**Kick-off memo: tracked cargo robot**

A field-logistics operator wants a small, unarmed, radio-driven tracked robot to carry supplies over ground that is too soft or steep for carts. It runs the fleet and pays for the repairs, so its own mechanics must be able to change worn running gear from outside with hand tools. We plan 200 a year. This is a mid-priced product: cost matters, but so does a lost working day.

**Load**
- 40 kg in two of the operator's sealed tins, each 344 × 180 × 144 mm, held fast on slopes
- Load floor no higher than 250 mm, for loading by hand
- A person may lean on any frame around the load with 300 N

**Size and mass**
- Must fit a vehicle bay 1,000 mm long, 1,000 mm wide and 850 mm high, aerial up
- No more than 80 kg empty

**Travel, fully loaded**
- 6 km/h on the level, for two hours per charge
- Up and down 25-degree slopes, also with a freshly charged battery
- Mean ground pressure no more than 10 kPa
- At least 70 mm of ground clearance between the tracks

**Safety**
- If power or the radio link fails, it must stop and stay put on the slope
- A bystander must be able to stop it
- A crew must be able to move one whose electrics are dead
- The driver steers from out of sight and needs a view ahead

**Environment and supply**
- Outdoors all year in rain and mud, hosed down afterwards: IP65
- The operator's chargers are 48 V; rated drive power is 1,300 W in total

We have a general fabrication and machining shop. Regular suppliers cover castings, mouldings, extrusions, rubber, gears, springs, heat treatment, coating, cable sets and circuit boards.

# The design

**What the slope asks of each track**

The robot is rated at 60 kg empty. Adding up the pieces gives an estimate nearer 69 kg, so I size for 109 kg loaded.

- Climb at 25°, rolling resistance 0.1: 109 × 9.81 × (0.423 + 0.091) = 549 N. At a 140 mm pitch radius that is 38 N m a side. At the 80 kg limit it would be 42 N m.
- Parked there: 452 N, or 32 N m a side.
- Turning on hard, level ground, with the weight under the wheels and friction 0.7: 0.7 × 1,069 N × 0.366 m / 2 = 137 N m. Over the 726 mm track spacing that adds 26 N m a side. The short wheelbase keeps this low.

**A low floor decides where the motors go**

| Choice | Taken | Alternative, and why it loses |
|---|---|---|
| Motor place | Inside the drive wheels | In the hull: the 146 mm rotor doesn't fit in the 114.5 mm under the lid; a deeper hull costs 31.5 mm of floor height or ground clearance |
| Gearing | One 5:1 stage | Direct hub motor: 9.6 N m against 38 |
| Brake | On the rotor, 12 N m | On the wheel: 60 N m for the same hold, so a much larger brake |
| Lower track run | Open between two wheels | Road wheels: better support, but more bearings in the mud |
| Hull | Folded, welded steel | Moulded tub: a large tool for 200 a year, and harder to mend |

The hull is a shallow box, 400 mm wide and 640 mm long. Its lid is the cargo floor, at 219.5 mm. The battery lies low between two cross tubes that carry the idlers.

**The hub drive**

A 650 W motor gives 9.6 N m. A 22-tooth sun, three fixed 44-tooth planets and a 110-tooth ring give 110 / 22 = 5:1. At 95% efficiency the wheel gets 9.6 × 5 × 0.95 = 45.6 N m, rated as 45, with 72 N m peak. Climbing fits the rated torque. Turning on the full slope needs about 62 N m and is a short overload.

The brake holds 12 × 5 = 60 N m at the wheel, 1.9 times the parked load.

The shaft is held at one end only, so a track can come off outward. Its 13 mm hexagon takes the gears' reaction: 72 + 15 = 87 N m, or 5.3 × 87,000 / 13³ = 210 MPa in shear. Mild steel would yield at about 135 MPa, so the shaft is quenched and tempered 42CrMo4, which yields in shear at about 375 MPa. Its fatigue life under reversing torque, with the notch where the flats run out, must still be worked out before release.

The drum turns on two 6005 bearings. A double-lip seal behind a greased labyrinth keeps grit out, and a second seal keeps the gears' grease off the brake.

**Track, pegs and tension**

The track is a bought corded belt: 170 mm wide, 80 mm pitch, 19 pitches. Eleven pegs a side on an HDPE ring push its lugs. This ring is the wearing piece, so it is separate from the drum and held by six M6 screws. Steel sleeves stop the screws from crushing it.

The idler is 210 mm across, on two sealed 6204 bearings with a lip seal at each end of the hub. A screw pushes its axle back against the belt's pull, and sets it anywhere from 30 mm forward to 10 mm back of nominal.

**Keeping the load on, and taking a person's lean**

A 20 mm lip at the front and a 50 mm stop at the rear limit sliding. The stop stands 4 mm behind the rear tin; near the idlers' axis it would leave the tins about 100 mm to slide, with only the straps against it. Six eye bolts take straps across both tins. No more than half the load goes in the front tin's place.

Two rails flank the bay and carry a crossbar with the camera, which looks forward over the load. They overhang the struts, so a lean on the crossbar is the hard case. With all of it on one rail, 300 N × 451 mm = 135 N m. The open 36 × 33 × 1.5 mm channel has about 790 mm³, giving 171 MPa against the 235 MPa at which S235 yields. The struts stand in line with a cross tube and the bulkhead, which back up the thin hull wall.

**Going down with a full battery**

Downhill the motors charge the battery. What a full one refuses goes to a finned brake resistor outside the hull, good for an estimated 220 W. The control board therefore limits the descent to 0.2 m of height a second: 109 × 9.81 × 0.2 = 214 W, or 0.47 m/s at 25°.

Nose first, the limit is 15°. At 20° a full stop is estimated to lift the tail by about 4°, which is too close to tipping. Above 10° the robot also keeps to the speed that it would have at 20°, 0.2 / sin 20° = 0.58 m/s. At 15° the slope then pulls less against the brakes, so the stop is shorter, the tail lifts less and tipping is 5° further off. Loaded stop tests must still show a clear margin, or the limit comes down further. On steeper slopes the robot backs down with its nose uphill.

**Pieces and processes**

At 200 a year, laser cutting, folding and turning need no dedicated tools. Tabs and notches locate many of the loose plates for welding.

| Pieces | Material | Process and what it asks |
|---|---|---|
| Hull, nose, rails, crossbar | Mild steel S235, mostly 1.5–3 mm | Laser, fold, weld, powder coat; constant thickness |
| Cheeks, struts, lugs | S235, 4, 6 and 10 mm | Laser, struts also folded; threads cut after welding |
| Cross tubes | S235, 40 × 20 × 2 mm | Sawn |
| Lid, cargo stop, clamp rings | Aluminium 5052-H32, 3 mm | Laser, folded where needed; the lid weighs about 2 kg, against 6 in equally thick steel |
| Drum, covers, rotor bell, idler | Aluminium 6061-T6 | Turned; the covers' and bell's seats are cut in one chucking |
| Motor shaft, idler axle | 42CrMo4 | Turned and milled; the motor shaft's seal land is hardened and ground |
| Sun and planets | 16MnCr5 | Hobbed, case-hardened |
| Ring gear, planet carrier | 42CrMo4 | Turned; the ring's teeth are shaped, the carrier's hexagon is broached |
| Drive ring | HDPE | Turned; pegs milled from its collars |

Bought in: tracks, motors, brakes, bearings, seals, 48 V 20 Ah battery, controllers, resistor, radios, cameras and switchgear.

**Leads and stopping**

Motor and brake leads pass through the hollow shafts straight into the hull, past a split rubber bung. The crossbar camera's leads climb the right strut and run inside the rail. Those of the nose's camera and stop button enter through two glands in the front wall. The nose is open to mud and the hose, so its button must be bought with a potted back and a moulded lead.

The brakes are applied by springs, so lost power applies them. Two stop buttons in series, one at the stern and one on top of the nose, each cut both the drives and the brake current. When the robot backs downhill the stern leads, and a bystander would have to stand in its way to reach a button there; with two, one is always at the trailing end. A lost link makes the board ramp down, then drop the brakes. For recovery, 12 V from a vehicle frees both brakes through its own socket.

**Seeing past the load**

From the crossbar, the tins hide the ground within about 2 m of the nose over more than half of the robot's width. A small camera on the front beam therefore looks ahead. Its lens stands 15 mm behind the beam's edge and 14 mm above it, so it sees the ground from 268 × 15 / 14 = 287 mm ahead of the nose.

The crossbar's camera also looks uphill while the robot backs down a steep slope, and a spotter below it would be at risk. A second small camera, above the stern's panel, looks that way. A video switch on the control board sends the stern's picture in reverse, and otherwise the one that the driver picks on a spare radio channel.

**Building it and mending it**

1. Weld the hull, ream the two shaft sleeves in line, coat.
2. Build each hub drive on its shaft, push it in from outside and tighten its nut from inside.
3. Lay each belt round its drive ring and idler on the bench, and slide the three on together.
4. Fit electrics and battery, then rails, crossbar and camera.
5. Close the lid on its foam gasket and test.

To change a track, loosen the axle nut and the tension screw, take off the clamp ring and axle cap, and draw the same set outward. The hull stays shut.

**Check against the brief**

| Target | Verdict |
|---|---|
| 40 kg in two tins, held | Both fit between lip and stop, with 4 mm left at each end; the straps' hold is to be tested |
| Floor ≤ 250 mm | Met: 219.5 mm |
| Vehicle bay | Met with the camera level: about 900 long, 896 wide, 730 mm high. Tilted fully up, it leans the aerial back to about 1,000 mm, so it must be levelled for transport |
| ≤ 80 kg empty | Met: rated 60 kg, piece estimate 69 kg |
| 6 km/h | Met: 129 rpm at rated torque gives 6.8 km/h |
| Two hours | To be tested; 960 Wh / (107 N × 1.67 m/s / 0.7 + 59 W) suggests three on the level |
| 25° up | Torque met: 38 N m of 45; grip to be tested |
| 25° down | Only in reverse above 15°; resistor and tipping to be tested |
| Ground pressure ≤ 10 kPa | Met as a mean with the idler at nominal: 8.6 kPa. Fully forward it is 9.4 on the estimated mass, and over 10 if the robot weighs more than 76 kg empty. It must be weighed; if heavier, the forward end may serve only for fitting the track |
| Clearance ≥ 70 mm | Met: 100 mm under the hull, 78 mm at the drums' inner ends |
| 300 N lean | To be tested; the rail has margin, the joints are unproven |
| Stop, hold, recover | Holding met at 60 N m against 32; a bystander finds a stop button at the trailing end both ways; recovery missed with a broken brake coil, stop button or lead of either until the tow test proves the hand release; the rest to be tested |
| View ahead | Met: the crossbar's camera looks over the load, and the nose's camera sees the ground that the tins hide, from about 0.3 m ahead |
| IP65 | To be tested |
| 48 V, 1,300 W | Met: two 650 W motors |
| Running gear changed from outside | Tracks, drive rings and idlers: to be tested, as the left axle has only 22 mm to the resistor's fins for a spanner. Missed for a whole hub drive, which needs the lid open. Would the operator accept that, or pay for an outside shaft fixing and sealed plugs? |
| Mid price | Not costed; bought parts and shop hours must be priced before release |

These weak spots stay open:
- The open lower run lets pressure peak under the wheels. A loaded run on soft ground must show that it doesn't bog down, or road wheels have to be added.
- The resistor's fins must be kept free of mud, but they stand beside the left track. If caked, they overheat, and the board slows the robot and then parks it on the slope. They need a mudguard that lets air through and comes off to make room for the left axle's spanner; it isn't in the model yet.
- A brake with a broken coil or lead can't be released electrically. Nor can either brake if a stop button or its lead is broken: the recovery current passes both buttons, and the nose's lead runs partly outside the hull. The crew must then chock the robot and free each held track by hand: with clamp ring, screws and sleeves out, the drive ring should turn on the drum. HDPE shrinks more than aluminium, and about 10 K of cooling would use up 0.2 mm of play. The ring's bore therefore has 1.2 mm, enough for about 60 K, and the sleeves centre it. A tow test on level ground in frost must prove that it turns and stays on.

The model that follows has no outside shaft fixing. Its release waits for the mudguard, the shaft's fatigue calculation, the prices, the weighing and tests named above, and the operator's answer on the hub drive.

design.py (build123d, millimetres) builds the pieces and their assembly, and ends with product, the parts list, where each made piece names the folder of its shop programs. Its other words: bodies: what moves as one, the first standing still; joins: how the copies of a body hold; joints: a tree, each at 0 in the pose drawn; couples: gears, screws, belts and cables; followers: pushed along until they touch; rolls: how it runs on the floor; cables: drawn only; order: each copy with the way it comes from, and how far; show: about six seconds of the product at work; along: threaded on before the wire is fixed; pushed: stays until it is moved on; carries: the load of its use; yearly: how many are made in a year; spec: the ratings, loads, sizes and flows of such a product; drives: what moves each axis; tools: tool points with their payload. Part 1 of 4:

FILE: design.py
"""Tracked cargo robot: a sealed sheet-steel hull between two rubber tracks, each driven by a geared hub motor."""

import math

from build123d import *


# ---------------------------------------------------------------- sizes
# The nose points to -y. Side -1 is the robot's right, side +1 its left; their copies are numbered 1 and 2.
SIDES = (-1, 1)
SKIN_T, SHEET_T, PLATE_T, CHEEK_T, STRUT_T, BLOCK_T, LUG_T = 1.5, 2, 3, 4, 6, 8, 10
CLEAR = {3: 3.4, 4: 4.5, 5: 5.5, 6: 6.6, 8: 9, 10: 11}
PITCH = {3: 0.5, 4: 0.7, 5: 0.8, 6: 1, 8: 1.25, 10: 1.5, 16: 2, 24: 1.5}
CLINCH_SHANK, CLINCH_BODY, CLINCH_H = 6.4, 8.7, 2  # M5
RIVET_NUT_D, RIVET_NUT_HEAD, RIVET_NUT_L, RIVET_NUT_THREAD = 9, 13, 19, (-6, -17.5)  # M6, closed end
STUD_L = {3: 6, 4: 12, 5: 12}
WASHER = {4: (4.3, 9, 0.5), 6: (6.4, 12, 1.6), 8: (8.4, 16, 1.6)}
BEARING = {"6005": (25, 32, 47, 12), "6903": (17, 21.2, 30, 7), "6803": (17, 19.9, 26, 5), "6001": (12, 17.1, 28, 8), "6204": (20, 28.6, 47, 14)}  # all 2RS, with C3 clearance
CIRCLIP = {25: (23.9, 1.3, 1.2), 28: (29.4, 1.3, 1.2), 47: (49.5, 1.85, 1.75)}  # DIN 471 and 472: the groove's diameter and width, the clip's thickness
PRESS, SLIP = 0.05, 0.04
HUB_SEAL, WEAR_SLEEVE = (34, 47, 7), (33.97, 34.5, 8)  # in the idlers and the grease shields: each lip runs on a hard stainless sleeve that is pressed on its land
# A bearing's standing inner ring slides on, so that no fit is pressed through the balls. Its turning outer ring is tight. In aluminium it is shrunk in
# with retaining compound: the fit alone, as tight as the bearing's play allows, lasts to 55 K of warming, and the compound holds it to 150 C.
SLIDE, TIGHT = 0.02, 0.02
ALUMINIUM_SEAT = {name: BEARING[name][2] - tight for name, tight in (("6005", 0.03), ("6204", 0.03), ("6903", 0.02), ("6803", 0.018))}

# Track: 170 x 80 x 19
TRACK_X, TRACK_W, TRACK_PITCH, TRACK_BARS = 363, 170, 80, 19
BELT_T, CORD, BAR_H, BAR_LEAD = 11, 4, 14, 8
RIB_COUNT, RIB_STEP, RIB_W, RIB_H, RIB_FROM = 8, 6.5, 4, 1.2, 20
CHANNEL_W, LUG_H = 28, 26
DRIVE_R, IDLER_R = 136, 105
DRIVE_Y, IDLER_Y = -228, 138
DRIVE_Z, IDLER_Z = DRIVE_R + BELT_T + BAR_H, IDLER_R + BELT_T + BAR_H

# Hull
HULL_X, HULL_Z, WALL_H = 200, 100, 112
HULL_FRONT, HULL_REAR = -305, 335
FLOOR_FRONT, BOW_H = -255, 60  # sloped bow
SIDE_REAR, STERN_X = 278, 150
FLOOR_Z, FRAME_Z = HULL_Z + SHEET_T, HULL_Z + WALL_H
FRAME_W, GASKET_T, GASKET_GAP = 30, 2.4, 1.5  # the lid stops on the rivet nuts' heads, with the foam squeezed by 37%
LID_Z = FRAME_Z + PLATE_T + GASKET_GAP
DECK_Z = LID_Z + PLATE_T
LID_STEP, LID_EDGE = 138, FRAME_W / 2
LID_BOLTS = ([(s * (HULL_X - LID_EDGE), HULL_FRONT + LID_EDGE + k * LID_STEP) for s in SIDES for k in range(5)]
             + [(s * 62, HULL_FRONT + LID_EDGE) for s in SIDES] + [(x, HULL_REAR - LID_EDGE) for x in (-135, -45, 45, 135)])
EYE_ROWS = (0, 2, 3)  # in these rows the lid's bolts are lashing eyes: straps between them cross both tins
EYES = [(s * (HULL_X - LID_EDGE), HULL_FRONT + LID_EDGE + k * LID_STEP) for s in SIDES for k in EYE_ROWS]
STOP_Y, STOP_W, STOP_H, STOP_FOOT, STOP_SLOT = 28, 190, 50, 30, (36, 8)  # the rear cargo stop, close behind the rear tin
LIP_Y, LIP_W, LIP_H = -346, 200, 20  # the front cargo stop, a lip folded up from the lid behind the front beam
TUBE_W, TUBE_H, TUBE_T, TUBE_Y = 20, 40, 2, (-28, 176)  # cross tubes
TUBE_TOP = IDLER_Z + TUBE_H / 2
TAB_PLAY = 0.3  # of the tabs and notches that locate the loose plates for welding
PASS_X, PASS_Z, PASS_D, BULKHEAD_SLOT = 168, 180, 40, (60, 30)  # cable ways and lightening slots in the bulkhead
SIDE_UNIT_Y, SIDE_UNIT_Z, SIDE_UNIT_SPAN = 216, 192, 58  # two screw heads on each side wall
CHOPPER_Y, CHOPPER_Z, CHOPPER, CHOPPER_FINS = 87, 157, (146, 104, 10), (18, 1.5, 36)  # on the left wall, with room for the axle nut: its base; number, thickness and height of its fins
CHOPPER_SPAN, CHOPPER_TAP, CHOPPER_BOOT, CHOPPER_RING = 46, 8, (14, 8), (80, 3)  # one O-ring goes round its four screws and the boot of its leads
SIDE_SCREWS = [(s, SIDE_UNIT_Y + e * SIDE_UNIT_SPAN / 2) for s in SIDES for e in SIDES]
CHOPPER_SCREWS = [(a * CHOPPER_SPAN / 2, b * CHOPPER_SPAN / 2) for a in SIDES for b in SIDES]
SOCKET_Z, SOCKETS = 178, {"camera": (22, 8), "aerial": (44, 6.35)}  # y and thread of the head's sockets on the right wall: M8 and SMA
PANEL_Z = 175
PANEL = {"charge": (130, 16), "switch": (75, 46), "release": (15, 12), "stop": (-30, 22), "meter": (-85, 28), "vent": (-128, 12)}  # x and hole on the rear wall
SWITCH_SPAN, SWITCH_FLANGE, SWITCH_POLES = 62, (76, 56, 9), 26
PANEL_SEALS = {"Antenna seal": (6.35, 12), "Camera seal": (8, 13), "Breather seal": (12, 17), "Socket seal": (16, 22), "Release seal": (12, 17), "Stop seal": (22, 30), "Meter seal": (28, 36), "Gland seal": (12, 17)}
PANEL_SEAL_T, PANEL_SEAL_GAP = 1.5, 1.2  # each panel nut squeezes its flat rubber seal by 20%
STERN_CAMERA, SMALL_CAMERA = (-110, 203), (24, 18, 20)  # x and z on the rear wall, above the panel; the small cameras' case
BONDED_SEAL = (4.1, 8, 1)  # under the screw heads in the hull's walls
GUARD_X, GUARD_Z, GUARD_H, GUARD_L = 146, 135, 60, 44  # round the switches on the rear wall

# Nose
NOSE_Y, NOSE_X, NOSE_TOP, NOSE_H = -466, 204, 268, 39
CHEEK_X, CHEEK_Y, CHIN_Z, PAN_Z = 250, -404, 183, 170
BEAM_REAR, SILL_X = -389, 213
PAN_WINDOW, PAN_WINDOW_STEP = (60, 80), 100  # mud falls out of the nose through four windows
NOSE_STOP, NOSE_CAMERA = (38, -412), (0, -440)  # on top of the front beam
GLANDS, GLAND_Z, GLAND_D, GLAND_LEAD = (NOSE_STOP[0], NOSE_CAMERA[0]), 194, 12, 4  # their leads pass straight through the front wall
BRACKET_KNEE, FIN_KNEE, FIN_SPREAD = 66, 49, 31
SLEEVE_D, SLEEVE_BORE, SLEEVE_IN = 40, 25, HULL_X - SHEET_T  # welded to the cheek from behind; the two bores are reamed in line after welding
GUSSET_TIP, GUSSET_TAB, BRACKET_TAB = 23, (7, 17), 15
TORQUE_BOLTS = ((-32, 74), (-66, 58))  # from the drive axis

# Rails and crossbar
RAIL_X, RAIL_W, RAIL_H, RAIL_TOP = 292, 36, 33, 384
RAIL_FRONT, RAIL_REAR, RAIL_KINK, RAIL_FLARE = -320, 335, 60, 2.5
RAIL_TABS, TAB_L, RAIL_WINDOW = (80, 160, 245), 30, (286, 31, 42, 10)
RAIL_BOLTS, END_BOLT_DROP = (277, 312), 17
RAIL_DEEP = RAIL_H + (RAIL_REAR - RAIL_KINK) * math.tan(math.radians(RAIL_FLARE))
STRUT_W, STRUT_Z, STRUT_BOLT_SPAN, STRUT_BOLT_DROP = 70, TUBE_TOP, 38, 15
STRUT_NOTCH = 6  # its foot straddles the cross tube
CLIPS, CLIP_LEADS = ((1, 82), (2, 56)), (4.2, 8.3)  # cable clips on the right strut: flat and place along it; the two leads behind its edge
BAR_PROFILE = ((0, 0), (30, 43), (88, 43), (57, -47))  # from the rails' rear top edge
BAR_X, LEG_X, HAUNCH, SOFFIT_Z = RAIL_X + RAIL_W / 2, RAIL_X - RAIL_W / 2, 18, 22
BAR_TAB_X, BAR_TAB_W = 111, 27
BAR_TOP = RAIL_TOP + BAR_PROFILE[1][1]
LEG_PASS_Z, LEG_PASS_D = -22, 20  # the leads pass with their plugs on

# Head
HEAD_X, HEAD_Y, TILT_H, TILT_R, TILT_RANGE = -228, 388, 60, 12, 30
YOKE_W, YOKE_L, YOKE_R, YOKE_SCREW = 101, 44, 18, (32, 8)
CAMERA_W, CAMERA_L, CAMERA_H, HOOD = 88, 56, 50, 10
AERIAL_AT, AERIAL_H = (-26, 20), 218
CAMERA_PLUGS, CAMERA_PLUG_Y, PLUG_TAIL = (-14, 0), CAMERA_L / 2 + 7, 16  # angled plugs
TILT_Z = BAR_TOP + TILT_H

# Hub drive: places along its axis are measured from the robot's middle plane
MODULE, SUN_TEETH, PLANET_TEETH, RING_TEETH, BACKLASH = 1.25, 22, 44, 110, 0.1
PLANET_R, PLANET_ANGLES = MODULE * (SUN_TEETH + PLANET_TEETH) / 2, (0, 120, 240)
SHAFT_START, SHAFT_THREAD_L, SHAFT_BORE, SHAFT_BORE_L = 174, 25, 16, 126
SHAFT_TEMPER = (28, 34)  # HRC of the shaft's bar, 42CrMo4+QT to EN ISO 683-2: its hexagon takes the gears' whole reaction, both ways
SHAFT_O_RING, SHAFT_GROOVE = (22, 2), (207, 209.5)
MOTOR_LEAD, BRAKE_LEAD = (8, 2), (2.5, -5)  # diameter, and height above the axis in the shaft's bore
BUNG_D, BUNG_L = 17.5, 12  # the bore squeezes it
COLLAR_D, COLLAR_FLATS, SHAFT_D, STATOR_SEAT, ROTOR_SEAT = 40, 36, 25, 22, 17
STATOR_PRESS = 0.04  # the stator carrier is pressed on, up to the shaft's shoulder, and stays tight when the motor is hot
MAZE_D, MAZE_GAP = 35, 0.5  # a greased labyrinth between shaft and cover keeps the grit off the seal
SEAL, SEAL_X, MAIN_X = (30, 42, 7), 264, 272  # the seal's land is induction hardened and plunge ground
LEAD_SLOT, LEAD_SLOT_W, LEAD_WAY = (288, 312), 10, (14, 12)  # in the shaft, with its edges rounded off; in the stator carrier: from this radius, so wide
KEY, KEY_SEAT, KEY_WAY = (6, 12), 3.5, 2.8  # DIN 6885
STATOR_X, STACK_L, STATOR_D, STATOR_BORE, COIL_END, STATOR_WEB = 286, 32, 130.6, 76, 5, 316
BRAKE_X, BRAKE_D, BRAKE_BORE, BRAKE_L, BRAKE_SCREW_R, BRAKE_TAP, BRAKE_SQUARE = 328, 96, 44, 20, 28, 10, 38  # 3.4 clear of the motor's board, for its solder tails and the winding's scatter
BELL_X, BELL_HUB, BELL_WEB, SUN_SEAT, SUN_SEAT_L, SUN_BORE = 330, 42, (349, 353), 22, 8, 17.5
KNURL_D, KNURL_L = 22.3, 4  # the sun gear is centred by a ground pilot, and a straight knurl behind it carries the torque
ROTOR_X, ROTOR_END, ROTOR_D, ROTOR_BORE, SKIRT_BORE = 284, 351.5, 146, 138, 142
BELL_RIM_L, BELL_RIM_T = 13, 2  # the rotor's skirt is bonded on this rim, which is thin enough to follow the steel in heat and frost
HALL_SLOTS = 3  # from one Hall sensor to the next: the three give six even steps
GEAR_X, GEAR_W, PLANET_W, THRUST_WASHER, END_FLOAT = 363, 13, 12, (17, 24, 1), 0.2
SHIELD_D, SHIELD_T, SHIELD_HUB, SHIELD_END = 138, 2, 53, GEAR_X - 0.2  # a sealed wall keeps the gears' grease from the brake
CARRIER_X, CARRIER_D, CARRIER_T, CARRIER_FLATS, OUTER_X, SPINDLE_END = 377, 104, 6, 32, 385, 396.5
# The carrier is pressed on a hexagon until its face meets the shaft's square shoulder at CARRIER_X, which so sets the rotor's end float and takes the
# force of press and screw. The flats run out in a radius, short of that shoulder and inside the carrier's counterbore.
SPINDLE_D, SPINDLE_HEX, RUN_OUT, CARRIER_RELIEF = 14.6, 13, 2, (15.2, 3)
DRUM_X, DRUM_END, DRUM_D, DRUM_BORE, WAIST_X, WAIST_D = 275, 386, 166, 150, 290, 156
COVER_T, COVER_SCREW_R, COVER_SCREWS = 4, 79, 6
FLANGE_D, FLANGE_FLATS, FLANGE_T, RING_BOLT_R, RING_BOLTS, CLAMP_D = 198, 174, 10, 93, 6, 208
RING_SLEEVE, RING_SQUEEZE = (6.4, 10, 24), 0.1  # the clamp ring squeezes the drive ring until it meets the steel sleeves
RING_T, PEG_COUNT, PEG_R, PEG_D, PEG_SPAN = RING_SLEEVE[2] + RING_SQUEEZE, 11, 123, 20, 70
RING_X = TRACK_X - RING_T / 2
PLANET_X = GEAR_X + GEAR_W - PLANET_W

# Idler and tensioner
IDLER_W, IDLER_CROWN, HUB_D, HUB_END, IDLER_BEVEL = 26, 18, 76, TRACK_X + 20, 5
DISH_D, DISH = 170, 2  # the outer face is sunk between hub and rim
BEAM_X, BEAM_H, BEAM_W = TRACK_X - 36, TUBE_H + 2 * PLATE_T + 0.4, 30
BEAM_Y = (-50, TUBE_Y[1] + TUBE_W / 2)  # its tail clears the track's lugs wherever the slider stands
HUB_X, INNER_HUB_D, IDLER_WEB, IDLER_RIM, IDLER_GAP = BEAM_X + 3, 64, 4, 7, 9
AXLE_COLLAR, AXLE_STEP, AXLE_NECK, NECK_FLATS, AXLE_TAIL, AXLE_TAIL_L = HUB_SEAL[0], 26, 22, 18, 16, 59  # the neck's flats key the axle in the beam's slot and the slider on the axle
CAP_PILOT, CAP_PILOT_L = 15, 4.5  # the cap's spigot centres it in the axle
TENSION = (-30, 10)
SLIDER_S, SLIDER_Y, DIMPLE, LUG_Y, LUG_W, SCREW_OFF = 32, (-20, 14), 3, IDLER_Y - 62, 36, 20
SCREW_X, SCREW_L = BEAM_X - PLATE_T - SCREW_OFF, 70

# Electrics: they stand on plates with clinch studs, so that the floor has no hole
UNIT_Z, WALL_IN = FLOOR_Z + SKIN_T, HULL_X - SHEET_T
BATTERY, BATTERY_Y, PAD_T, PAD_GAP, STRAP_X, STRAP_W, STRAP_SPAN = (290, 140, 80), sum(TUBE_Y) / 2, 5, 3.5, 45, 25, 164
BATTERY_Z, BATTERY_PLUG_Y = UNIT_Z + PAD_GAP, BATTERY_Y + BATTERY[1] / 2 - 5
CONTROLLER_X, CONTROLLER_Y, CONTROLLER_SPAN = 105, -115, 116
BOARD, BOARD_Y, BOARD_HOLES, STANDOFF_H = (110, 116, 1.6), -188, (100, 106), 12
BOARD_Z = UNIT_Z + STANDOFF_H
BLOCK_Y, BLOCK_SPAN = -84, 48
FUSE_AT, SMALL_FUSE_AT, CHARGE_FUSE_AT, DIPLEXER_AT, FUSE_SPAN = (100, 250), (148, 245), (45, 208), (-148, 245), 44
CONTACTOR_AT, CONTACTOR_SPAN = (20, 255), 68
RECEIVER_AT, RECEIVER_SPAN = (-100, 250), 58
FRONT_STUDS = [(s * CONTROLLER_X, CONTROLLER_Y + e * CONTROLLER_SPAN / 2) for s in SIDES for e in SIDES] + [(0, BLOCK_Y + e * BLOCK_SPAN / 2) for e in SIDES]
REAR_STUDS = ([(x + e * span / 2, y) for (x, y), span in ((FUSE_AT, FUSE_SPAN), (CHARGE_FUSE_AT, FUSE_SPAN), (CONTACTOR_AT, CONTACTOR_SPAN), (RECEIVER_AT, RECEIVER_SPAN)) for e in SIDES]
              + [(x, y + e * FUSE_SPAN / 2) for x, y in (SMALL_FUSE_AT, DIPLEXER_AT) for e in SIDES])
UNIT_STUDS, STUD_EDGE = FRONT_STUDS + REAR_STUDS, 8
STRAP_STUDS = [(s * STRAP_X, BATTERY_Y + e * STRAP_SPAN / 2) for s in SIDES for e in SIDES]
BOARD_POSTS = [(s * BOARD_HOLES[0] / 2, BOARD_Y + e * BOARD_HOLES[1] / 2) for s in SIDES for e in SIDES]
EAR_T = 3
PLUGS = {"left": (48, 0), "right": (-48, 0), "supply": (35, 49), "stop": (18, 49), "release": (-3, 49), "coil": (-22, 49), "radio": (-36, 49), "head": (-30, -50), "video": (-14, -50),
         "left brake": (48, -36), "right brake": (-48, -36), "bus": (-47, 30), "heat": (49, 22),
         "nose stop": (NOSE_STOP[0], -50), "nose camera": (NOSE_CAMERA[0], -50), "stern camera": (-48, -18)}  # on the board

# Cargo
TIN, TIN_X, TIN_Y = (344, 180, 144), -3, (-249, -66)
CASE, CASE_AT, CASE_TURN = (316, 340, 76), (-30, -24), -41

ACROSS = Plane((0, 0, 0), (-1, 0, 0), (0, 1, 0))
ON_FLOOR = (Align.CENTER, Align.CENTER, Align.MIN)
HANGING = (Align.CENTER, Align.CENTER, Align.MAX)


# ---------------------------------------------------------------- helpers
def both(half):
    """A symmetric outline from its +x half."""
    return [*half, *((-x, y) for x, y in reversed(half))]


def outline(points, radius=0):
    turn = sum(a[0] * b[1] - a[1] * b[0] for a, b in zip(points, [*points[1:], points[0]]))
    with BuildSketch() as sketch:
        Polygon(*(points if turn > 0 else points[::-1]), align=None)
        if radius:
            fillet(sketch.vertices(), radius)
    return sketch.sketch


def polar(radius, angle):
    return radius * math.cos(math.radians(angle)), radius * math.sin(math.radians(angle))


def ring_of(radius, count, start=0):
    return [polar(radius, start + k * 360 / count) for k in range(count)]


def flats(plane, corners):
    """The plane of each flat of a folded sheet: x along the profile, y along the folds, z into the metal."""
    points = [plane.from_local_coords(c) for c in corners]
    return [Plane(a, (b - a).normalized(), (b - a).cross(plane.z_dir).normalized()) for a, b in zip(points, points[1:])]


def folded(plane, corners, t, spans):
    """Sheet of thickness t on the right of a profile, bent with an inside radius of t. spans: its two edges at each corner."""
    faces = flats(plane, corners)
    spans = spans if isinstance(spans, list) else [spans] * len(corners)
    turns = [0, *(math.atan2(a.x_dir.cross(b.x_dir).dot(plane.z_dir), a.x_dir.dot(b.x_dir)) for a, b in zip(faces, faces[1:])), 0]
    backs = [(t if turn > 0 else 2 * t) * math.tan(abs(turn) / 2) for turn in turns]
    with BuildPart() as sheet:
        for k, face in enumerate(faces):
            end, turn = math.dist(corners[k], corners[k + 1]) - backs[k + 1], turns[k + 1]
            (a, b), (c, d) = spans[k], spans[k + 1]
            extrude(face * outline([(backs[k], a), (end, c), (end, d), (backs[k], b)]), t, face.z_dir)
            if turn:
                edge = Face(Wire.make_polygon([face.from_local_coords((end, y, z)) for y, z in ((c, 0), (d, 0), (d, t), (c, t))]))
                revolve(edge, Axis(face.from_local_coords((end, 0, -t if turn > 0 else 2 * t)), plane.z_dir * turn), math.degrees(abs(turn)))
    return sheet.part


def chamfered(profile):
    """A turned outline as (diameter, z) points, from (diameter, z, chamfer) corners."""
    points = []
    for before, (d, z, *edge), after in zip([profile[-1], *profile], profile, [*profile[1:], profile[0]]):
        here = Vector(d / 2, z)
        points += [here + (Vector(n[0] / 2, n[1]) - here).normalized() * edge[0] for n in (before, after)] if edge else [here]
    return [(2 * p.X, p.Y) for p in points]


def section(profile):
    """Half section for a revolve about z."""
    return Plane.XZ * outline([(d / 2, z) for d, z in chamfered(profile)])


def double_flat(d, across):
    with BuildSketch() as sketch:
        Circle(d / 2)
        Rectangle(d + 2, across, mode=Mode.INTERSECT)
    return sketch.sketch


def tooth(teeth, low, high, play):
    """One flank of an involute tooth as (radius, half angle) from root to tip; play thins the tooth."""
    pitch_r, alpha = MODULE * teeth / 2, math.radians(20)
    base = pitch_r * math.cos(alpha)
    half = lambda r: math.degrees((math.pi * MODULE / 2 - play) / (2 * pitch_r) + math.tan(alpha) - alpha - math.tan(a := math.acos(min(base / r, 1))) + a)
    root, tip = pitch_r - low * MODULE, pitch_r + high * MODULE
    return [(r, half(r)) for r in (root, max(root + 0.45 * MODULE, base), pitch_r, tip)]


def gear(teeth, start, inner=False):
    """Outline of a spur gear with a tooth at the angle start, or of the hole in an internal gear."""
    root, low, middle, tip = tooth(teeth, 1, 1.25, -BACKLASH) if inner else tooth(teeth, 1.25, 1, BACKLASH)
    foot = root if inner else (root[0] + 0.45 * MODULE, low[1])
    step, edges = 360 / teeth, []
    for a in (start + k * step for k in range(teeth)):
        at = lambda point, way: polar(point[0], a + way * point[1])
        for way in SIDES:
            edges.append(Edge.make_three_point_arc(at(foot if inner else low, way), at(middle, way), at(tip, way)))
            if not inner and low[0] > foot[0]:
                edges.append(Edge.make_line(at(foot, way), at(low, way)))
        gap = at(foot, 1), polar(root[0], a + step / 2), polar(foot[0], a + step - foot[1])
        edges += [Edge.make_line(at(tip, -1), at(tip, 1)), Edge.make_line(gap[0], gap[2]) if inner else Edge.make_three_point_arc(*gap)]  # hobbed teeth have round roots
    face = Face(Wire(edges))
    return face if face.normal_at().Z > 0 else -face


# ---------------------------------------------------------------- hull
HULL_OUTLINE = both([(HULL_X, HULL_FRONT), (HULL_X, SIDE_REAR), (STERN_X, HULL_REAR)])
WING = math.atan2(HULL_REAR - SIDE_REAR, HULL_X - STERN_X)


def frame_opening(front=HULL_FRONT + FRAME_W):
    ease = FRAME_W * math.tan((math.pi / 2 - WING) / 2), FRAME_W * math.tan(WING / 2)
    return both([(HULL_X - FRAME_W, front), (HULL_X - FRAME_W, SIDE_REAR - ease[0]), (STERN_X - ease[1], HULL_REAR - FRAME_W)])


def make_hull_tub():
    heel, flat = 2 * SHEET_T, HULL_X - 2 * SHEET_T
    with BuildPart() as tub:
        add(folded(ACROSS, [(HULL_X, WALL_H), (HULL_X, 0), (-HULL_X, 0), (-HULL_X, WALL_H)], SHEET_T, (FLOOR_FRONT, SIDE_REAR)))
        extrude(outline(both([(flat, SIDE_REAR), (flat - 2, SIDE_REAR + 6), (STERN_X, HULL_REAR)])), SHEET_T)
        for x in (-HULL_X, HULL_X - SHEET_T):
            with BuildSketch(Plane.YZ.offset(x)):
                add(outline([(FLOOR_FRONT, heel), (FLOOR_FRONT - 6, heel + 2), (HULL_FRONT, BOW_H - 1), (HULL_FRONT, WALL_H), (FLOOR_FRONT, WALL_H)]))
            extrude(amount=SHEET_T)
        with BuildSketch(Plane.YZ):
            with Locations((DRIVE_Y, DRIVE_Z - HULL_Z)):
                Circle(SLEEVE_D / 2 + 0.1)
            with Locations(*[(y, IDLER_Z - HULL_Z) for y in TUBE_Y]):
                RectangleRounded(TUBE_W + 0.4, TUBE_H + 0.4, 3)
            with Locations((SIDE_UNIT_Y, SIDE_UNIT_Z - HULL_Z)), GridLocations(SIDE_UNIT_SPAN, 0, 2, 1):
                Circle(CLEAR[4] / 2)
        extrude(amount=HULL_X, both=True, mode=Mode.SUBTRACT)
        with BuildSketch(Plane.YZ):
            for y, d in SOCKETS.values():
                with Locations((y, SOCKET_Z - HULL_Z)):
                    Circle(d / 2 + 0.15)
        extrude(amount=-HULL_X, mode=Mode.SUBTRACT)
        with BuildSketch(Plane.YZ), Locations((CHOPPER_Y, CHOPPER_Z - HULL_Z)):
            Circle(CHOPPER_BOOT[0] / 2 + 1)
            with Locations(*CHOPPER_SCREWS):
                Circle(CLEAR[4] / 2)
        extrude(amount=HULL_X, mode=Mode.SUBTRACT)
    return tub.part


def make_front_wall():
    inside = HULL_X - SHEET_T
    with BuildPart() as wall:
        add(folded(Plane.YZ, [(SHEET_T, WALL_H), (SHEET_T, BOW_H), (FLOOR_FRONT - HULL_FRONT, SHEET_T)], SHEET_T, (-inside, inside)))
        with BuildSketch(Plane.XZ), Locations(*[(x, GLAND_Z - HULL_Z) for x in GLANDS]):
            Circle(GLAND_D / 2 + 0.15)
        extrude(amount=-SHEET_T, mode=Mode.SUBTRACT)
    return wall.part


def make_rear_wall():
    tip = (HULL_X - 2 * math.cos(WING), SIDE_REAR - HULL_REAR + 2 * math.sin(WING))
    with BuildPart() as wall:
        add(folded(Plane.XY, [(-tip[0], tip[1]), (-STERN_X, 0), (STERN_X, 0), tip], SHEET_T, (0, WALL_H - SHEET_T)))
        with BuildSketch(Plane.XZ):
            for x, d in PANEL.values():
                with Locations((x, PANEL_Z - FLOOR_Z)):
                    Circle(d / 2 + 0.15)
            with Locations((STERN_CAMERA[0], STERN_CAMERA[1] - FLOOR_Z)):
                Circle(SOCKETS["camera"][1] / 2 + 0.15)
            with Locations((PANEL["switch"][0], PANEL_Z - FLOOR_Z)), GridLocations(SWITCH_SPAN, 0, 2, 1):
                Circle(CLEAR[5] / 2)
        extrude(amount=SHEET_T, mode=Mode.SUBTRACT)
    return wall.part


def make_stern_guard():  # open at the top for the hand
    with BuildPart() as guard:
        add(folded(ACROSS, both([(GUARD_X, GUARD_H), (GUARD_X, 0)]), SHEET_T, [(0, GUARD_L - 10), (0, GUARD_L), (0, GUARD_L), (0, GUARD_L - 10)]))
        with BuildSketch(), Locations((0, GUARD_L / 2 - 4)), GridLocations(GUARD_X / 2, 0, 4, 1):
            SlotOverall(GUARD_X / 3, 14)  # drains
        extrude(amount=SHEET_T, mode=Mode.SUBTRACT)
    return guard.part


def make_bulkhead():
    with BuildPart() as plate:
        with BuildSketch():
            Rectangle(2 * WALL_IN, FRAME_Z - TUBE_TOP, align=(Align.CENTER, Align.MIN))
            with Locations(*[(s * PASS_X, PASS_Z - TUBE_TOP) for s in SIDES]):
                Circle(PASS_D / 2, mode=Mode.SUBTRACT)
            with Locations((0, PASS_Z - TUBE_TOP)), GridLocations(BULKHEAD_SLOT[0] + 10, 0, 4, 1):
                SlotOverall(*BULKHEAD_SLOT, mode=Mode.SUBTRACT)
        extrude(amount=SKIN_T)
    return plate.part


def make_deck_frame():
    inside = HULL_X - FRAME_W
    with BuildPart() as frame:
        with BuildSketch():
            add(outline(HULL_OUTLINE, 2))
            add(outline(both([(inside, HULL_FRONT + FRAME_W), (inside, TUBE_Y[0] - TUBE_W / 2)]), 8), mode=Mode.SUBTRACT)
            add(outline(frame_opening(TUBE_Y[0] + TUBE_W / 2), 8), mode=Mode.SUBTRACT)
            with Locations(*LID_BOLTS):
                Circle(RIVET_NUT_D / 2, mode=Mode.SUBTRACT)
        extrude(amount=PLATE_T)
    return frame.part


def make_lid_gasket():  # closed-cell EPDM
    with BuildPart() as gasket:
        with BuildSketch():
            add(outline(HULL_OUTLINE, 4))
            add(outline(frame_opening(), 8), mode=Mode.SUBTRACT)
            with Locations(*LID_BOLTS):
                Circle(RIVET_NUT_HEAD / 2 + 0.3, mode=Mode.SUBTRACT)
        extrude(amount=GASKET_T)
    return gasket.part


def make_lid():
    with BuildPart() as lid:
        with BuildSketch():
            add(outline(HULL_OUTLINE, 4))
            with Locations(*LID_BOLTS):
                Circle(CLEAR[6] / 2, mode=Mode.SUBTRACT)
        extrude(amount=PLATE_T)
        add(folded(Plane.YZ, [(HULL_FRONT, 0), (LIP_Y, 0), (LIP_Y, PLATE_T + LIP_H)], PLATE_T, [(-LIP_W / 2, LIP_W / 2)] * 2 + [(5 - LIP_W / 2, LIP_W / 2 - 5)]))  # front cargo stop
    return lid.part


def make_cargo_stop():  # with two slots for lashing straps
    with BuildPart() as stop:
        add(folded(Plane.YZ, [(STOP_FOOT, 0), (0, 0), (0, STOP_H)], PLATE_T, [(-STOP_W / 2, STOP_W / 2)] * 2 + [(10 - STOP_W / 2, STOP_W / 2 - 10)]))
        with BuildSketch(Plane.XZ), Locations((0, STOP_H - 16)), GridLocations(STOP_W / 2, 0, 2, 1):
            SlotOverall(*STOP_SLOT)
        extrude(amount=-PLATE_T, mode=Mode.SUBTRACT)
    return stop.part


def make_cross_tube():
    """It has no hole inside the hull, and is welded all round to both walls. Its ends lap between the beams' flanges; they stay open, drain outside and are waxed within."""
    with BuildPart() as tube:
        with BuildSketch(Plane.YZ):
            RectangleRounded(TUBE_W, TUBE_H, 2 * TUBE_T)
            RectangleRounded(TUBE_W - 2 * TUBE_T, TUBE_H - 2 * TUBE_T, TUBE_T, mode=Mode.SUBTRACT)
        extrude(amount=BEAM_X - 2 * PLATE_T, both=True)
    return tube.part


def make_track_beam():
    ends = [y - IDLER_Y for y in BEAM_Y]
    with BuildPart() as beam:
        add(folded(ACROSS, [(BEAM_W, -BEAM_H / 2), (0, -BEAM_H / 2), (0, BEAM_H / 2), (BEAM_W, BEAM_H / 2)], PLATE_T, tuple(ends)))
        with BuildSketch(Plane.YZ), Locations((sum(TENSION) / 2, 0)):
            SlotCenterToCenter(TENSION[1] - TENSION[0], AXLE_NECK + 0.4)
            Rectangle(100, NECK_FLATS + 0.4, mode=Mode.INTERSECT)
        extrude(amount=-PLATE_T, mode=Mode.SUBTRACT)
    return beam.part


def make_tension_lug():
    half = BEAM_H / 2 - PLATE_T - 0.1
    with BuildPart() as lug:
        with BuildSketch():
            add(outline(both([(half - 3, -SCREW_OFF), (half, 3 - SCREW_OFF), (half, LUG_W - SCREW_OFF - 8), (half - 8, LUG_W - SCREW_OFF)])))
            Circle(5, mode=Mode.SUBTRACT)
        extrude(amount=LUG_T)
    return lug.part


SLEEVE_PROFILE = [(SLEEVE_BORE, 0, 0.5), (SLEEVE_D, 0, 0.5), (SLEEVE_D, CHEEK_X - SLEEVE_IN, 0.5), (SLEEVE_BORE, CHEEK_X - SLEEVE_IN, 0.8)]


def make_shaft_sleeve():
    with BuildPart() as sleeve:
        revolve(section(SLEEVE_PROFILE), Axis.Z)
    return sleeve.part


def gusset(high, tip):
    """A web that stands out from the hull's side, with a tab through the cheek; its corners are clipped for the welds."""
    span, notch, (a, b) = CHEEK_X - CHEEK_T - HULL_X, 3, GUSSET_TAB
    with BuildPart() as web:
        extrude(outline([(notch, 0), (span - notch, 0), (span, notch), (span, a), (span + CHEEK_T, a), (span + CHEEK_T, b), (span, b), (span, tip), (0, high), (0, notch)]), CHEEK_T)
    return web.part


def make_upper_gusset():  # from the sleeve up to the deck frame
    return gusset(FRAME_Z - DRIVE_Z - SLEEVE_D / 2, GUSSET_TIP)


def make_lower_gusset():  # from the sleeve down to the floor
    return gusset(DRIVE_Z - SLEEVE_D / 2 - HULL_Z, GUSSET_TIP)


def make_front_gusset():  # lies flat, from the sleeve forward to the front wall
    reach = DRIVE_Y - SLEEVE_D / 2 - HULL_FRONT
    return gusset(reach, reach)


# ---------------------------------------------------------------- nose
CORNER_FROM, CORNER_TO = Vector(NOSE_X, NOSE_Y + SHEET_T), Vector(CHEEK_X - 3.4, CHEEK_Y)


def make_front_beam():
    heel, corner, rear, sill = 2 * SHEET_T, CHEEK_Y - NOSE_Y, BEAM_REAR - NOSE_Y, RAIL_FRONT - NOSE_Y
    with BuildPart() as beam:
        add(folded(Plane.YZ, [(0, -NOSE_H), (0, 0), (corner, 0)], SHEET_T, (-NOSE_X, NOSE_X)))
        with BuildSketch():
            add(outline(both([(NOSE_X, heel), (CHEEK_X, corner), (CHEEK_X, sill), (SILL_X, sill), (SILL_X, rear)])))
            with Locations(*[(s * 192, rear - 9) for s in SIDES]):
                Circle(3, mode=Mode.SUBTRACT)
            with Locations((0, sill)), GridLocations(CHEEK_X + SILL_X, 0, 2, 1):
                Rectangle(BRACKET_TAB + TAB_PLAY, 2 * PLATE_T, mode=Mode.SUBTRACT)
        extrude(amount=-SHEET_T)
        with BuildSketch():
            for spot, d in ((NOSE_STOP, PANEL["stop"][1]), (NOSE_CAMERA, SOCKETS["camera"][1])):
                with Locations((spot[0], spot[1] - NOSE_Y)):
                    Circle(d / 2 + 0.15)
        extrude(amount=-SHEET_T, mode=Mode.SUBTRACT)
    return beam.part


CHIN_PROFILE = [(HULL_FRONT - 0.3 - CHEEK_Y, PAN_Z - CHIN_Z), (0, 0), (NOSE_Y + 1.5 - CHEEK_Y, NOSE_TOP - NOSE_H - 1 - CHIN_Z)]


def make_chin_plate():
    wide, narrow = CHEEK_X - CHEEK_T, NOSE_X - 0.35
    with BuildPart() as chin:
        add(folded(Plane.YZ, CHIN_PROFILE, SKIN_T, [(-wide, wide), (-wide, wide), (-narrow, narrow)]))
        with BuildSketch(flats(Plane.YZ, CHIN_PROFILE)[0]):
            with Locations(*[(14, s * SILL_X) for s in SIDES]):
                Circle(5)  # drains
            with Locations((math.dist(*CHIN_PROFILE[:2]) / 2, 0)), GridLocations(0, PAN_WINDOW_STEP, 1, 4):
                RectangleRounded(*PAN_WINDOW, 10)
        extrude(amount=SKIN_T, mode=Mode.SUBTRACT)
    return chin.part


def make_corner_plate():
    length, top = (CORNER_TO - CORNER_FROM).length, NOSE_TOP - SHEET_T
    with BuildPart() as plate:
        extrude(outline([(0, 0), (0, SHEET_T - NOSE_H), (length, CHIN_Z - top), (length, 0)]), SHEET_T)
    return plate.part


def make_cheek():
    front, top, radius = CHEEK_Y - DRIVE_Y, NOSE_TOP - SHEET_T - DRIVE_Z, 45
    with BuildPart() as cheek:
        with BuildSketch():
            with BuildLine():
                Polyline(polar(radius, 20), (-8, top - 22), (-35, top), (front, top), (front, CHIN_Z - DRIVE_Z), (-128, 15), (-112, 6), polar(radius, 248))
                ThreePointArc(polar(radius, 248), polar(radius, 315), polar(radius, 20))
            make_face()
            Circle(SLEEVE_D / 2 + 0.1, mode=Mode.SUBTRACT)
            with PolarLocations((SLEEVE_D + sum(GUSSET_TAB)) / 2, 3, 90, 270):
                Rectangle(GUSSET_TAB[1] - GUSSET_TAB[0] + TAB_PLAY, CHEEK_T + TAB_PLAY, mode=Mode.SUBTRACT)
            with Locations(*TORQUE_BOLTS):
                Circle(CLEAR[8] / 2, mode=Mode.SUBTRACT)
        extrude(amount=CHEEK_T, dir=(0, 0, 1))
    return cheek.part


FIN_TOP = RAIL_TOP - RAIL_H - PLATE_T - NOSE_TOP
FIN_PROFILE = [(BAR_X - CHEEK_X, FIN_TOP), (FIN_SPREAD, FIN_TOP), (0, FIN_KNEE), (0, 0)]


def make_rail_bracket():
    top, sill = RAIL_TOP - NOSE_TOP, SILL_X - CHEEK_X
    with BuildPart() as bracket:
        with BuildSketch():
            add(outline([*FIN_PROFILE, (sill, 0), (sill, BRACKET_KNEE), (12, top), (BAR_X - CHEEK_X, top)]))
            with Locations((sill / 2, 0)):
                Rectangle(BRACKET_TAB, 2 * SHEET_T)
            with Locations((RAIL_X - CHEEK_X, top - END_BOLT_DROP)):
                Circle(CLEAR[8] / 2, mode=Mode.SUBTRACT)
        extrude(amount=PLATE_T)
    return bracket.part


def make_right_fin():
    with BuildPart() as fin:
        add(folded(ACROSS, FIN_PROFILE, PLATE_T, [(-16, 0), (-23, 0), (-40, 0), (CHEEK_Y + 2 - RAIL_FRONT + PLATE_T, 0)]))
    return fin.part


def make_left_fin():
    with BuildPart() as fin:
        add(mirror(make_right_fin(), Plane.YZ, mode=Mode.PRIVATE))
    return fin.part


# ---------------------------------------------------------------- rails and crossbar
STRUT_REACH, STRUT_TOP = LEG_X + SKIN_T - HULL_X, RAIL_TOP - 4 - STRUT_Z
STRUT_PROFILE = [(0, -STRUT_NOTCH), (0, 46), (30, 137), (STRUT_REACH, STRUT_TOP - 40), (STRUT_REACH, STRUT_TOP)]
STRUT_HOLES = [(-STRUT_REACH - STRUT_T, e * STRUT_BOLT_SPAN / 2, RAIL_TOP - STRUT_BOLT_DROP - STRUT_Z) for e in SIDES]


def make_strut():
    with BuildPart() as strut:
        add(folded(ACROSS, STRUT_PROFILE, STRUT_T, (-STRUT_W / 2, STRUT_W / 2)))
        Box(2 * STRUT_T, TUBE_W + TAB_PLAY, STRUT_NOTCH, align=HANGING, mode=Mode.SUBTRACT)
        with BuildSketch(Plane.YZ.offset(STRUT_HOLES[0][0])), Locations(*[hole[1:] for hole in STRUT_HOLES]):
            Circle(3)
        extrude(amount=STRUT_T, mode=Mode.SUBTRACT)
    return strut.part


def on_flare(y):
    """The place on the rails' lower edge behind the kink, in the side view."""
    return Location((RAIL_KINK, -RAIL_H), -RAIL_FLARE) * Location((y - RAIL_KINK, 0))


def make_rail():
    half = RAIL_W / 2
    with BuildPart() as rail:
        add(folded(ACROSS, [(-half, -RAIL_H), (-half, 0), (half, 0), (half, -RAIL_H)], SKIN_T, (RAIL_FRONT, RAIL_REAR)))
        for x in (-half, half - SKIN_T):
            with BuildSketch(Plane.YZ.offset(x)):
                add(outline([(RAIL_KINK, -RAIL_H), (RAIL_REAR, -RAIL_DEEP), (RAIL_REAR, -RAIL_H)]))
            extrude(amount=SKIN_T)
        with BuildSketch(Plane.YZ):
            with Locations(*[on_flare(y) for y in RAIL_TABS]):
                Rectangle(TAB_L + 0.4, 4 * SKIN_T)
            with Locations((RAIL_WINDOW[0], -RAIL_WINDOW[1])):
                SlotOverall(*RAIL_WINDOW[2:])
            with Locations(*[(TUBE_Y[0] + e * STRUT_BOLT_SPAN / 2, -STRUT_BOLT_DROP) for e in SIDES]):
                Circle(CLEAR[6] / 2)
        extrude(amount=half, both=True, mode=Mode.SUBTRACT)
        with BuildSketch(), Locations(*[(0, y) for y in RAIL_BOLTS]):
            Circle(CLEAR[8] / 2)
        extrude(amount=-SKIN_T, mode=Mode.SUBTRACT)
    return rail.part


RAIL_INSIDE = RAIL_W - 2 * SKIN_T - 0.2


def make_front_strip():  # closes the rail ahead of the strut
    with BuildPart() as strip:
        Box(RAIL_INSIDE, TUBE_Y[0] - STRUT_W / 2 - 5 - RAIL_FRONT, SKIN_T, align=(Align.CENTER, Align.MIN, Align.MIN))
    return strip.part


def make_rear_strip():
    with BuildPart() as strip:
        with BuildSketch():
            Rectangle(RAIL_INSIDE, RAIL_REAR - RAIL_KINK, align=(Align.CENTER, Align.MIN))
            with Locations(*[(0, y - RAIL_KINK) for y in RAIL_TABS]):
                Rectangle(RAIL_W, TAB_L)
        extrude(amount=SKIN_T)
    return strip.part


def make_rail_plug():
    half, top, foot = RAIL_INSIDE / 2, END_BOLT_DROP - SKIN_T, END_BOLT_DROP - RAIL_H + SKIN_T
    with BuildPart() as plug:
        with BuildSketch():
            add(outline(both([(half, foot), (half, top - 2), (half - 2, top)])))
            Circle(4, mode=Mode.SUBTRACT)
        extrude(amount=BLOCK_T)
    return plug.part


TONGUE_HOLES = [(0, y - RAIL_REAR) for y in RAIL_BOLTS]


def make_rail_tongue():
    narrow, front = RAIL_W / 2 - 2 * SKIN_T - 0.5, TONGUE_HOLES[0][1] - 15
    with BuildPart() as tongue:
        with BuildSketch():
            add(outline(both([(narrow - 3, front), (narrow, front + 3), (narrow, 0), (RAIL_W / 2 - SKIN_T, 2), (RAIL_W / 2 - SKIN_T, 40)])))
            with Locations(*TONGUE_HOLES):
                Circle(4, mode=Mode.SUBTRACT)
        extrude(amount=BLOCK_T)
    return tongue.part


def bar_edges(z, inset=0.0):
    """Where the crossbar's front and rear walls pass the height z, so far under their outer faces."""
    edges = []
    for (y0, z0), (y1, z1), way in ((BAR_PROFILE[0], BAR_PROFILE[1], 1), (BAR_PROFILE[3], BAR_PROFILE[2], -1)):
        slope = (y1 - y0) / (z1 - z0)
        edges.append(y0 + (z - z0) * slope + way * inset * math.hypot(1, slope))
    return tuple(edges)


YOKE_SCREWS = [(HEAD_X + s * YOKE_SCREW[0], HEAD_Y + YOKE_SCREW[1]) for s in SIDES]


def make_crossbar():
    front, top, rear = flats(Plane.YZ, BAR_PROFILE)
    up = lambda z: math.dist(BAR_PROFILE[0], (bar_edges(z)[0], z))
    down = lambda z: math.dist(BAR_PROFILE[2], (bar_edges(z)[1], z))
    turned = lambda half: [(a, b) for b, a in both(half)]
    with BuildPart() as bar:
        add(folded(Plane.YZ, BAR_PROFILE, SKIN_T, (SKIN_T - BAR_X, BAR_X - SKIN_T)))
        with BuildSketch(front):
            add(outline(turned([(LEG_X, -1), (LEG_X, 0), (LEG_X - HAUNCH, up(SOFFIT_Z))])))
            with Locations(*[(up(SOFFIT_Z), s * BAR_TAB_X) for s in SIDES]):
                Rectangle(9, BAR_TAB_W + 0.4)
        extrude(amount=SKIN_T, mode=Mode.SUBTRACT)
        with BuildSketch(rear):
            add(outline(turned([(LEG_X - HAUNCH, down(SOFFIT_Z)), (LEG_X, down(0)), (LEG_X, down(BAR_PROFILE[3][1]) + 1)])))
            with Locations((down(LEG_PASS_Z), -RAIL_X)):
                Circle(LEG_PASS_D / 2)
        extrude(amount=SKIN_T, mode=Mode.SUBTRACT)
        with BuildSketch(top), Locations(*[(y - RAIL_REAR - BAR_PROFILE[1][0], x) for x, y in YOKE_SCREWS]):
            Circle(CLINCH_SHANK / 2)
        extrude(amount=SKIN_T, mode=Mode.SUBTRACT)
    return bar.part


def make_soffit():
    ends = (bar_edges(0.5, SKIN_T)[0], bar_edges(-1, SKIN_T)[1])
    middle = (bar_edges(SOFFIT_Z + SKIN_T, SKIN_T)[0] + 0.1, bar_edges(SOFFIT_Z - 1, SKIN_T)[1])
    with BuildPart() as soffit:
        add(folded(ACROSS, both([(LEG_X, -1), (LEG_X - HAUNCH, SOFFIT_Z)]), SKIN_T, [ends, middle, middle, ends]))
        with BuildSketch(Plane.XY.offset(SOFFIT_Z)), Locations(*[(s * BAR_TAB_X, middle[0]) for s in SIDES]):
            Rectangle(BAR_TAB_W, 5)
        extrude(amount=SKIN_T)
    return soffit.part


def make_outer_leg_plate():
    with BuildPart() as plate:
        with BuildSketch() as sketch:
            add(outline([(0, -RAIL_DEEP), *BAR_PROFILE]))
            fillet(sketch.vertices().group_by(Axis.Y)[-1].sort_by(Axis.X)[-1], 2 * SKIN_T)  # the front corner stands proud of the crossbar's bend
        extrude(amount=SKIN_T)
    return plate.part


def make_inner_leg_plate():
    foot = BAR_PROFILE[3][1] + 1
    with BuildPart() as plate:
        extrude(outline([(0, -RAIL_DEEP), (bar_edges(foot, SKIN_T)[1], foot), (bar_edges(-1, SKIN_T)[1], -1), (0, -1)]), SKIN_T)
    return plate.part


# ---------------------------------------------------------------- head
def make_camera_bracket():
    half, shoulder = YOKE_W / 2, 10
    with BuildPart() as yoke:
        add(folded(ACROSS, both([(half, shoulder), (half, 0)]), SHEET_T, (-YOKE_L / 2, YOKE_L / 2)))
        for x in (-half, half - SHEET_T):
            with BuildSketch(Plane.YZ.offset(x)):
                add(outline(both([(YOKE_L / 2, shoulder), (YOKE_R, TILT_H)])))
                with Locations((0, TILT_H)):
                    Circle(YOKE_R)
                    Circle(CLEAR[4] / 2, mode=Mode.SUBTRACT)
                SlotArc(Edge.make_circle(TILT_R, Plane((0, TILT_H, 0)), 90 - TILT_RANGE, 90 + TILT_RANGE), CLEAR[4], mode=Mode.SUBTRACT)
            extrude(amount=SHEET_T)
        with BuildSketch():
            with Locations(*[(s * YOKE_SCREW[0], 0) for s in SIDES]):
                SlotCenterToCenter(2 * YOKE_SCREW[1] + 6, CLEAR[5], rotation=90)
            SlotArc(Edge.make_three_point_arc((-11, 2), (0, 8), (11, 2)), CLEAR[5])
        extrude(amount=SHEET_T, mode=Mode.SUBTRACT)
    return yoke.part


CAMERA_FACE = Plane.XZ.offset(CAMERA_L / 2 - 8)
CAMERA_EAR = YOKE_W / 2 - SHEET_T


def make_camera():
    with BuildPart() as camera:
        with BuildSketch(Plane.XZ):
            RectangleRounded(CAMERA_W, CAMERA_H, 5)
        extrude(amount=CAMERA_L / 2, both=True)
        with BuildSketch(Plane.XZ):
            RectangleRounded(CAMERA_W, CAMERA_H, 5)
            with Locations((0, -2.5)):
                RectangleRounded(CAMERA_W - 5, CAMERA_H, 3, mode=Mode.SUBTRACT)
        extrude(amount=CAMERA_L / 2 + HOOD)
        with BuildSketch(CAMERA_FACE):
            RectangleRounded(68, 42, 3)
        extrude(amount=8, mode=Mode.SUBTRACT)
        with BuildSketch(Plane.YZ), Locations((0, 3)):
            Circle(17)
        extrude(amount=CAMERA_EAR, both=True)
        for s in SIDES:
            with BuildSketch(Plane.YZ.offset(s * CAMERA_EAR)), Locations((0, 0), (0, TILT_R)):
                Circle(2)
            extrude(amount=-s * 10, mode=Mode.SUBTRACT)
        with Locations((*AERIAL_AT, CAMERA_H / 2)):
            Cylinder(3.175, 6, align=ON_FLOOR)  # SMA socket, 1/4-36
        with BuildSketch(Plane.XZ.offset(-CAMERA_L / 2)), Locations(*[(x, 0) for x in CAMERA_PLUGS]):
            Circle(5)
        extrude(amount=-12)
        with Locations(*[(x, CAMERA_PLUG_Y, 0) for x in CAMERA_PLUGS]):
            Cylinder(3.5, PLUG_TAIL, align=HANGING)
    return camera.part


def make_camera_lens():
    with BuildPart() as lens:
        revolve(section([(0, 0), (25, 0), (25, 4, 1), (14, 4), (11, 2.5), (6, 4), (0, 4.5)]), Axis.Z)
    return lens.part


def make_camera_lamps():
    spots = [(3.5, 7.5 * k) for k in (-2, -1, 0, 1, 2)] + [(-3.5, 7.5 * k) for k in (-2, -0.7, 0.7, 2)]
    with BuildPart() as lamps:
        with BuildSketch():
            Rectangle(2, 32)
            with Locations(*[(x / 2, y) for x, y in spots]):
                Rectangle(4, 1)
        extrude(amount=0.5)
        with Locations(*spots):
            Cylinder(2.6, 4, align=ON_FLOOR)
        chamfer(lamps.edges().group_by(Axis.Z)[-1], 1)
    return lamps.part


def make_camera_window():
    with BuildPart() as window:
        with BuildSketch():
            RectangleRounded(68, 42, 3)
        extrude(amount=2)
    return window.part

def make_antenna_plug():
    with BuildPart() as plug:
        with BuildSketch():
            RegularPolygon(6.5, 6, major_radius=False)
        extrude(amount=9)
        revolve(section([(0, 9), (11, 9), (11, 14, 2), (0, 14)]), Axis.Z)
        Cylinder(3.175, 7, align=ON_FLOOR, mode=Mode.SUBTRACT)
    return plug.part


def make_antenna():
    with BuildPart() as whip:
        revolve(section([(0, 14), (7, 14), (4.5, 22), (4.5, AERIAL_H - 26), (0, AERIAL_H - 26)]), Axis.Z)
    return whip.part


def make_antenna_cap():
    with BuildPart() as cap:
        revolve(section([(0, -26), (7, -26), (9, -19), (22, -14), (22, 0, 3), (0, 0)]), Axis.Z)
    return cap.part


# ---------------------------------------------------------------- track
LEAN = math.atan2(DRIVE_Z - IDLER_Z, IDLER_Y - DRIVE_Y) * 2
RUN = IDLER_Y - DRIVE_Y


def on_belt(s):
    """The belt's inner face, s along its cord from under the drive axis: forward and up round the drive wheel. z points out of the loop."""
    wheels = (((0, DRIVE_R), DRIVE_R, math.pi + LEAN), ((RUN, IDLER_R), IDLER_R, math.pi - LEAN))
    length = 2 * RUN + sum((r + CORD) * wrap for _, r, wrap in wheels)
    s, angle = s * length / (TRACK_PITCH * TRACK_BARS) % length, 0
    for (y, z), r, wrap in wheels:
        turn = min(s / (r + CORD), wrap)
        angle, s = angle + turn, s - turn * (r + CORD)
        if s <= RUN + 1e-6:
            out, on = Vector(0, -math.sin(angle), -math.cos(angle)), Vector(0, -math.cos(angle), math.sin(angle))
            return Plane(Vector(0, y, z) + out * r + on * s, (1, 0, 0), out)
        s -= RUN


def belt_loop(grow):
    front, rear = (0, DRIVE_R), (RUN, IDLER_R)
    rim = lambda centre, angle: Vector(*centre) + Vector(*polar(centre[1] + grow, angle))
    top = 90 - math.degrees(LEAN)
    with BuildSketch() as loop:
        with BuildLine():
            Line(rim(front, 270), rim(rear, 270))
            ThreePointArc(rim(rear, 270), rim(rear, 0), rim(rear, top))
            Line(rim(rear, top), rim(front, top))
            ThreePointArc(rim(front, top), rim(front, 180), rim(front, 270))
        make_face()
    return loop.sketch


def make_track():
    edge, sunk = TRACK_W / 2, 3
    wing = [(edge - 0.5, -9), (edge - 0.5, 10), (42, 1), (42, -17)]
    blocks = [  # place ahead of the bar, outline, height
        (0, wing, BAR_H), (0, [(-x, y) for x, y in wing], BAR_H),
        (20, both([(14, -17), (47, 7), (47, 19), (13, -3)]), BAR_H - 4),
        (10, both([(15, -14), (41, 4), (39, 10), (15, -2)]), BAR_H - 8),
        (-10, both([(14, -11), (27, 1), (17, 13), (8, 4)]), BAR_H)]
    shapes = [(ahead, extrude(Plane.XY.offset(BELT_T - sunk) * outline(points), high + sunk, taper=7)) for ahead, points, high in blocks]
    lugs = [loft([Plane.XY.offset(1) * outline([(s * x, y) for x, y in ((CHANNEL_W / 2, -29), (edge - 4, -2), (edge - 4, 2), (CHANNEL_W / 2, 29))]),
                  Plane.XY.offset(-LUG_H) * outline([(s * x, y) for x, y in ((19, -5), (22, -2), (22, 2), (19, 5))])], ruled=True) for s in SIDES]
    ribs = [Pos(s * 54, 0, BELT_T) * Box(55, RIB_W, 2 * RIB_H) for s in SIDES]
    bars = [k * TRACK_PITCH for k in range(TRACK_BARS)]
    with BuildPart() as track:
        with BuildSketch(Plane.YZ):
            add(belt_loop(BELT_T))
            add(belt_loop(0), mode=Mode.SUBTRACT)
        extrude(amount=edge, both=True)
        add([on_belt(s) * lug for s in bars for lug in lugs])
        add([on_belt(s - BAR_LEAD + RIB_FROM + k * RIB_STEP) * rib for s in bars for k in range(RIB_COUNT) for rib in ribs])
        for ahead, shape in shapes:
            add([on_belt(s - BAR_LEAD - ahead) * shape for s in bars])
    return track.part


# ---------------------------------------------------------------- hub drive
MAIN_END, OUTER_END = (x + BEARING["6005"][3] for x in (MAIN_X, OUTER_X))
COLLAR_END, SEAL_LAND = CHEEK_X + BLOCK_T + 1, (SEAL_X - MAZE_GAP, MAIN_X)
SHAFT_CLIP, COVER_CLIP = ((MAIN_END, MAIN_END + CIRCLIP[d][1]) for d in (25, 47))
PILOT_X = BELL_WEB[0] - BEARING["6803"][3]  # the rotor's outer bearing
KEY_X = STATOR_WEB + 1 + KEY[1] / 2
END_SCREW, END_SCREW_DEPTH, END_WASHER = 6, 14, (6.4, 22, 2)
THREAD_END, BORE_END = SHAFT_START + SHAFT_THREAD_L, SHAFT_START + SHAFT_BORE_L
SHAFT_THREAD, RELIEF_D, RELIEF_END = 24, 22, THREAD_END + 3


def from_face(x0, profile):
    """A turned profile, measured from the piece's own face at x0."""
    return [(d, x - x0, *edge) for d, x, *edge in profile]


def groove(d, root, ends):
    return [(d, ends[0]), (root, ends[0]), (root, ends[1]), (d, ends[1])]


SHAFT_PROFILE = from_face(CHEEK_X, [
    (SHAFT_BORE, SHAFT_START, 0.5), (SHAFT_THREAD, SHAFT_START, 1.2), (SHAFT_THREAD, THREAD_END), (RELIEF_D, THREAD_END), (RELIEF_D, RELIEF_END), (SLEEVE_BORE - SLIP, RELIEF_END, 0.5),
    *groove(SLEEVE_BORE - SLIP, SHAFT_O_RING[0], SHAFT_GROOVE), (SLEEVE_BORE - SLIP, CHEEK_X), (COLLAR_D, CHEEK_X, 0.5), (COLLAR_D, COLLAR_END, 0.5),
    (MAZE_D, COLLAR_END), (MAZE_D, SEAL_LAND[0], 0.5), (SEAL[0], SEAL_LAND[0]), (SEAL[0], MAIN_X, 0.8),
    (SHAFT_D - SLIDE, MAIN_X), *groove(SHAFT_D - SLIDE, CIRCLIP[25][0], SHAFT_CLIP), (SHAFT_D - SLIDE, STATOR_WEB, 0.5), (STATOR_SEAT + STATOR_PRESS, STATOR_WEB), (STATOR_SEAT + STATOR_PRESS, BELL_X, 0.5),
    (ROTOR_SEAT - SLIDE, BELL_X), (ROTOR_SEAT - SLIDE, CARRIER_X, 0.2), (SPINDLE_D, CARRIER_X), (SPINDLE_D, SPINDLE_END, 1),
    (END_SCREW, SPINDLE_END), (END_SCREW, SPINDLE_END - END_SCREW_DEPTH), (0, SPINDLE_END - END_SCREW_DEPTH), (0, BORE_END + 2.9), (SHAFT_BORE, BORE_END)])
SHAFT_FLATS = (COLLAR_FLATS, -1, COLLAR_END + 1 - CHEEK_X)
HEX_X = CARRIER_X + CARRIER_RELIEF[1] - RUN_OUT
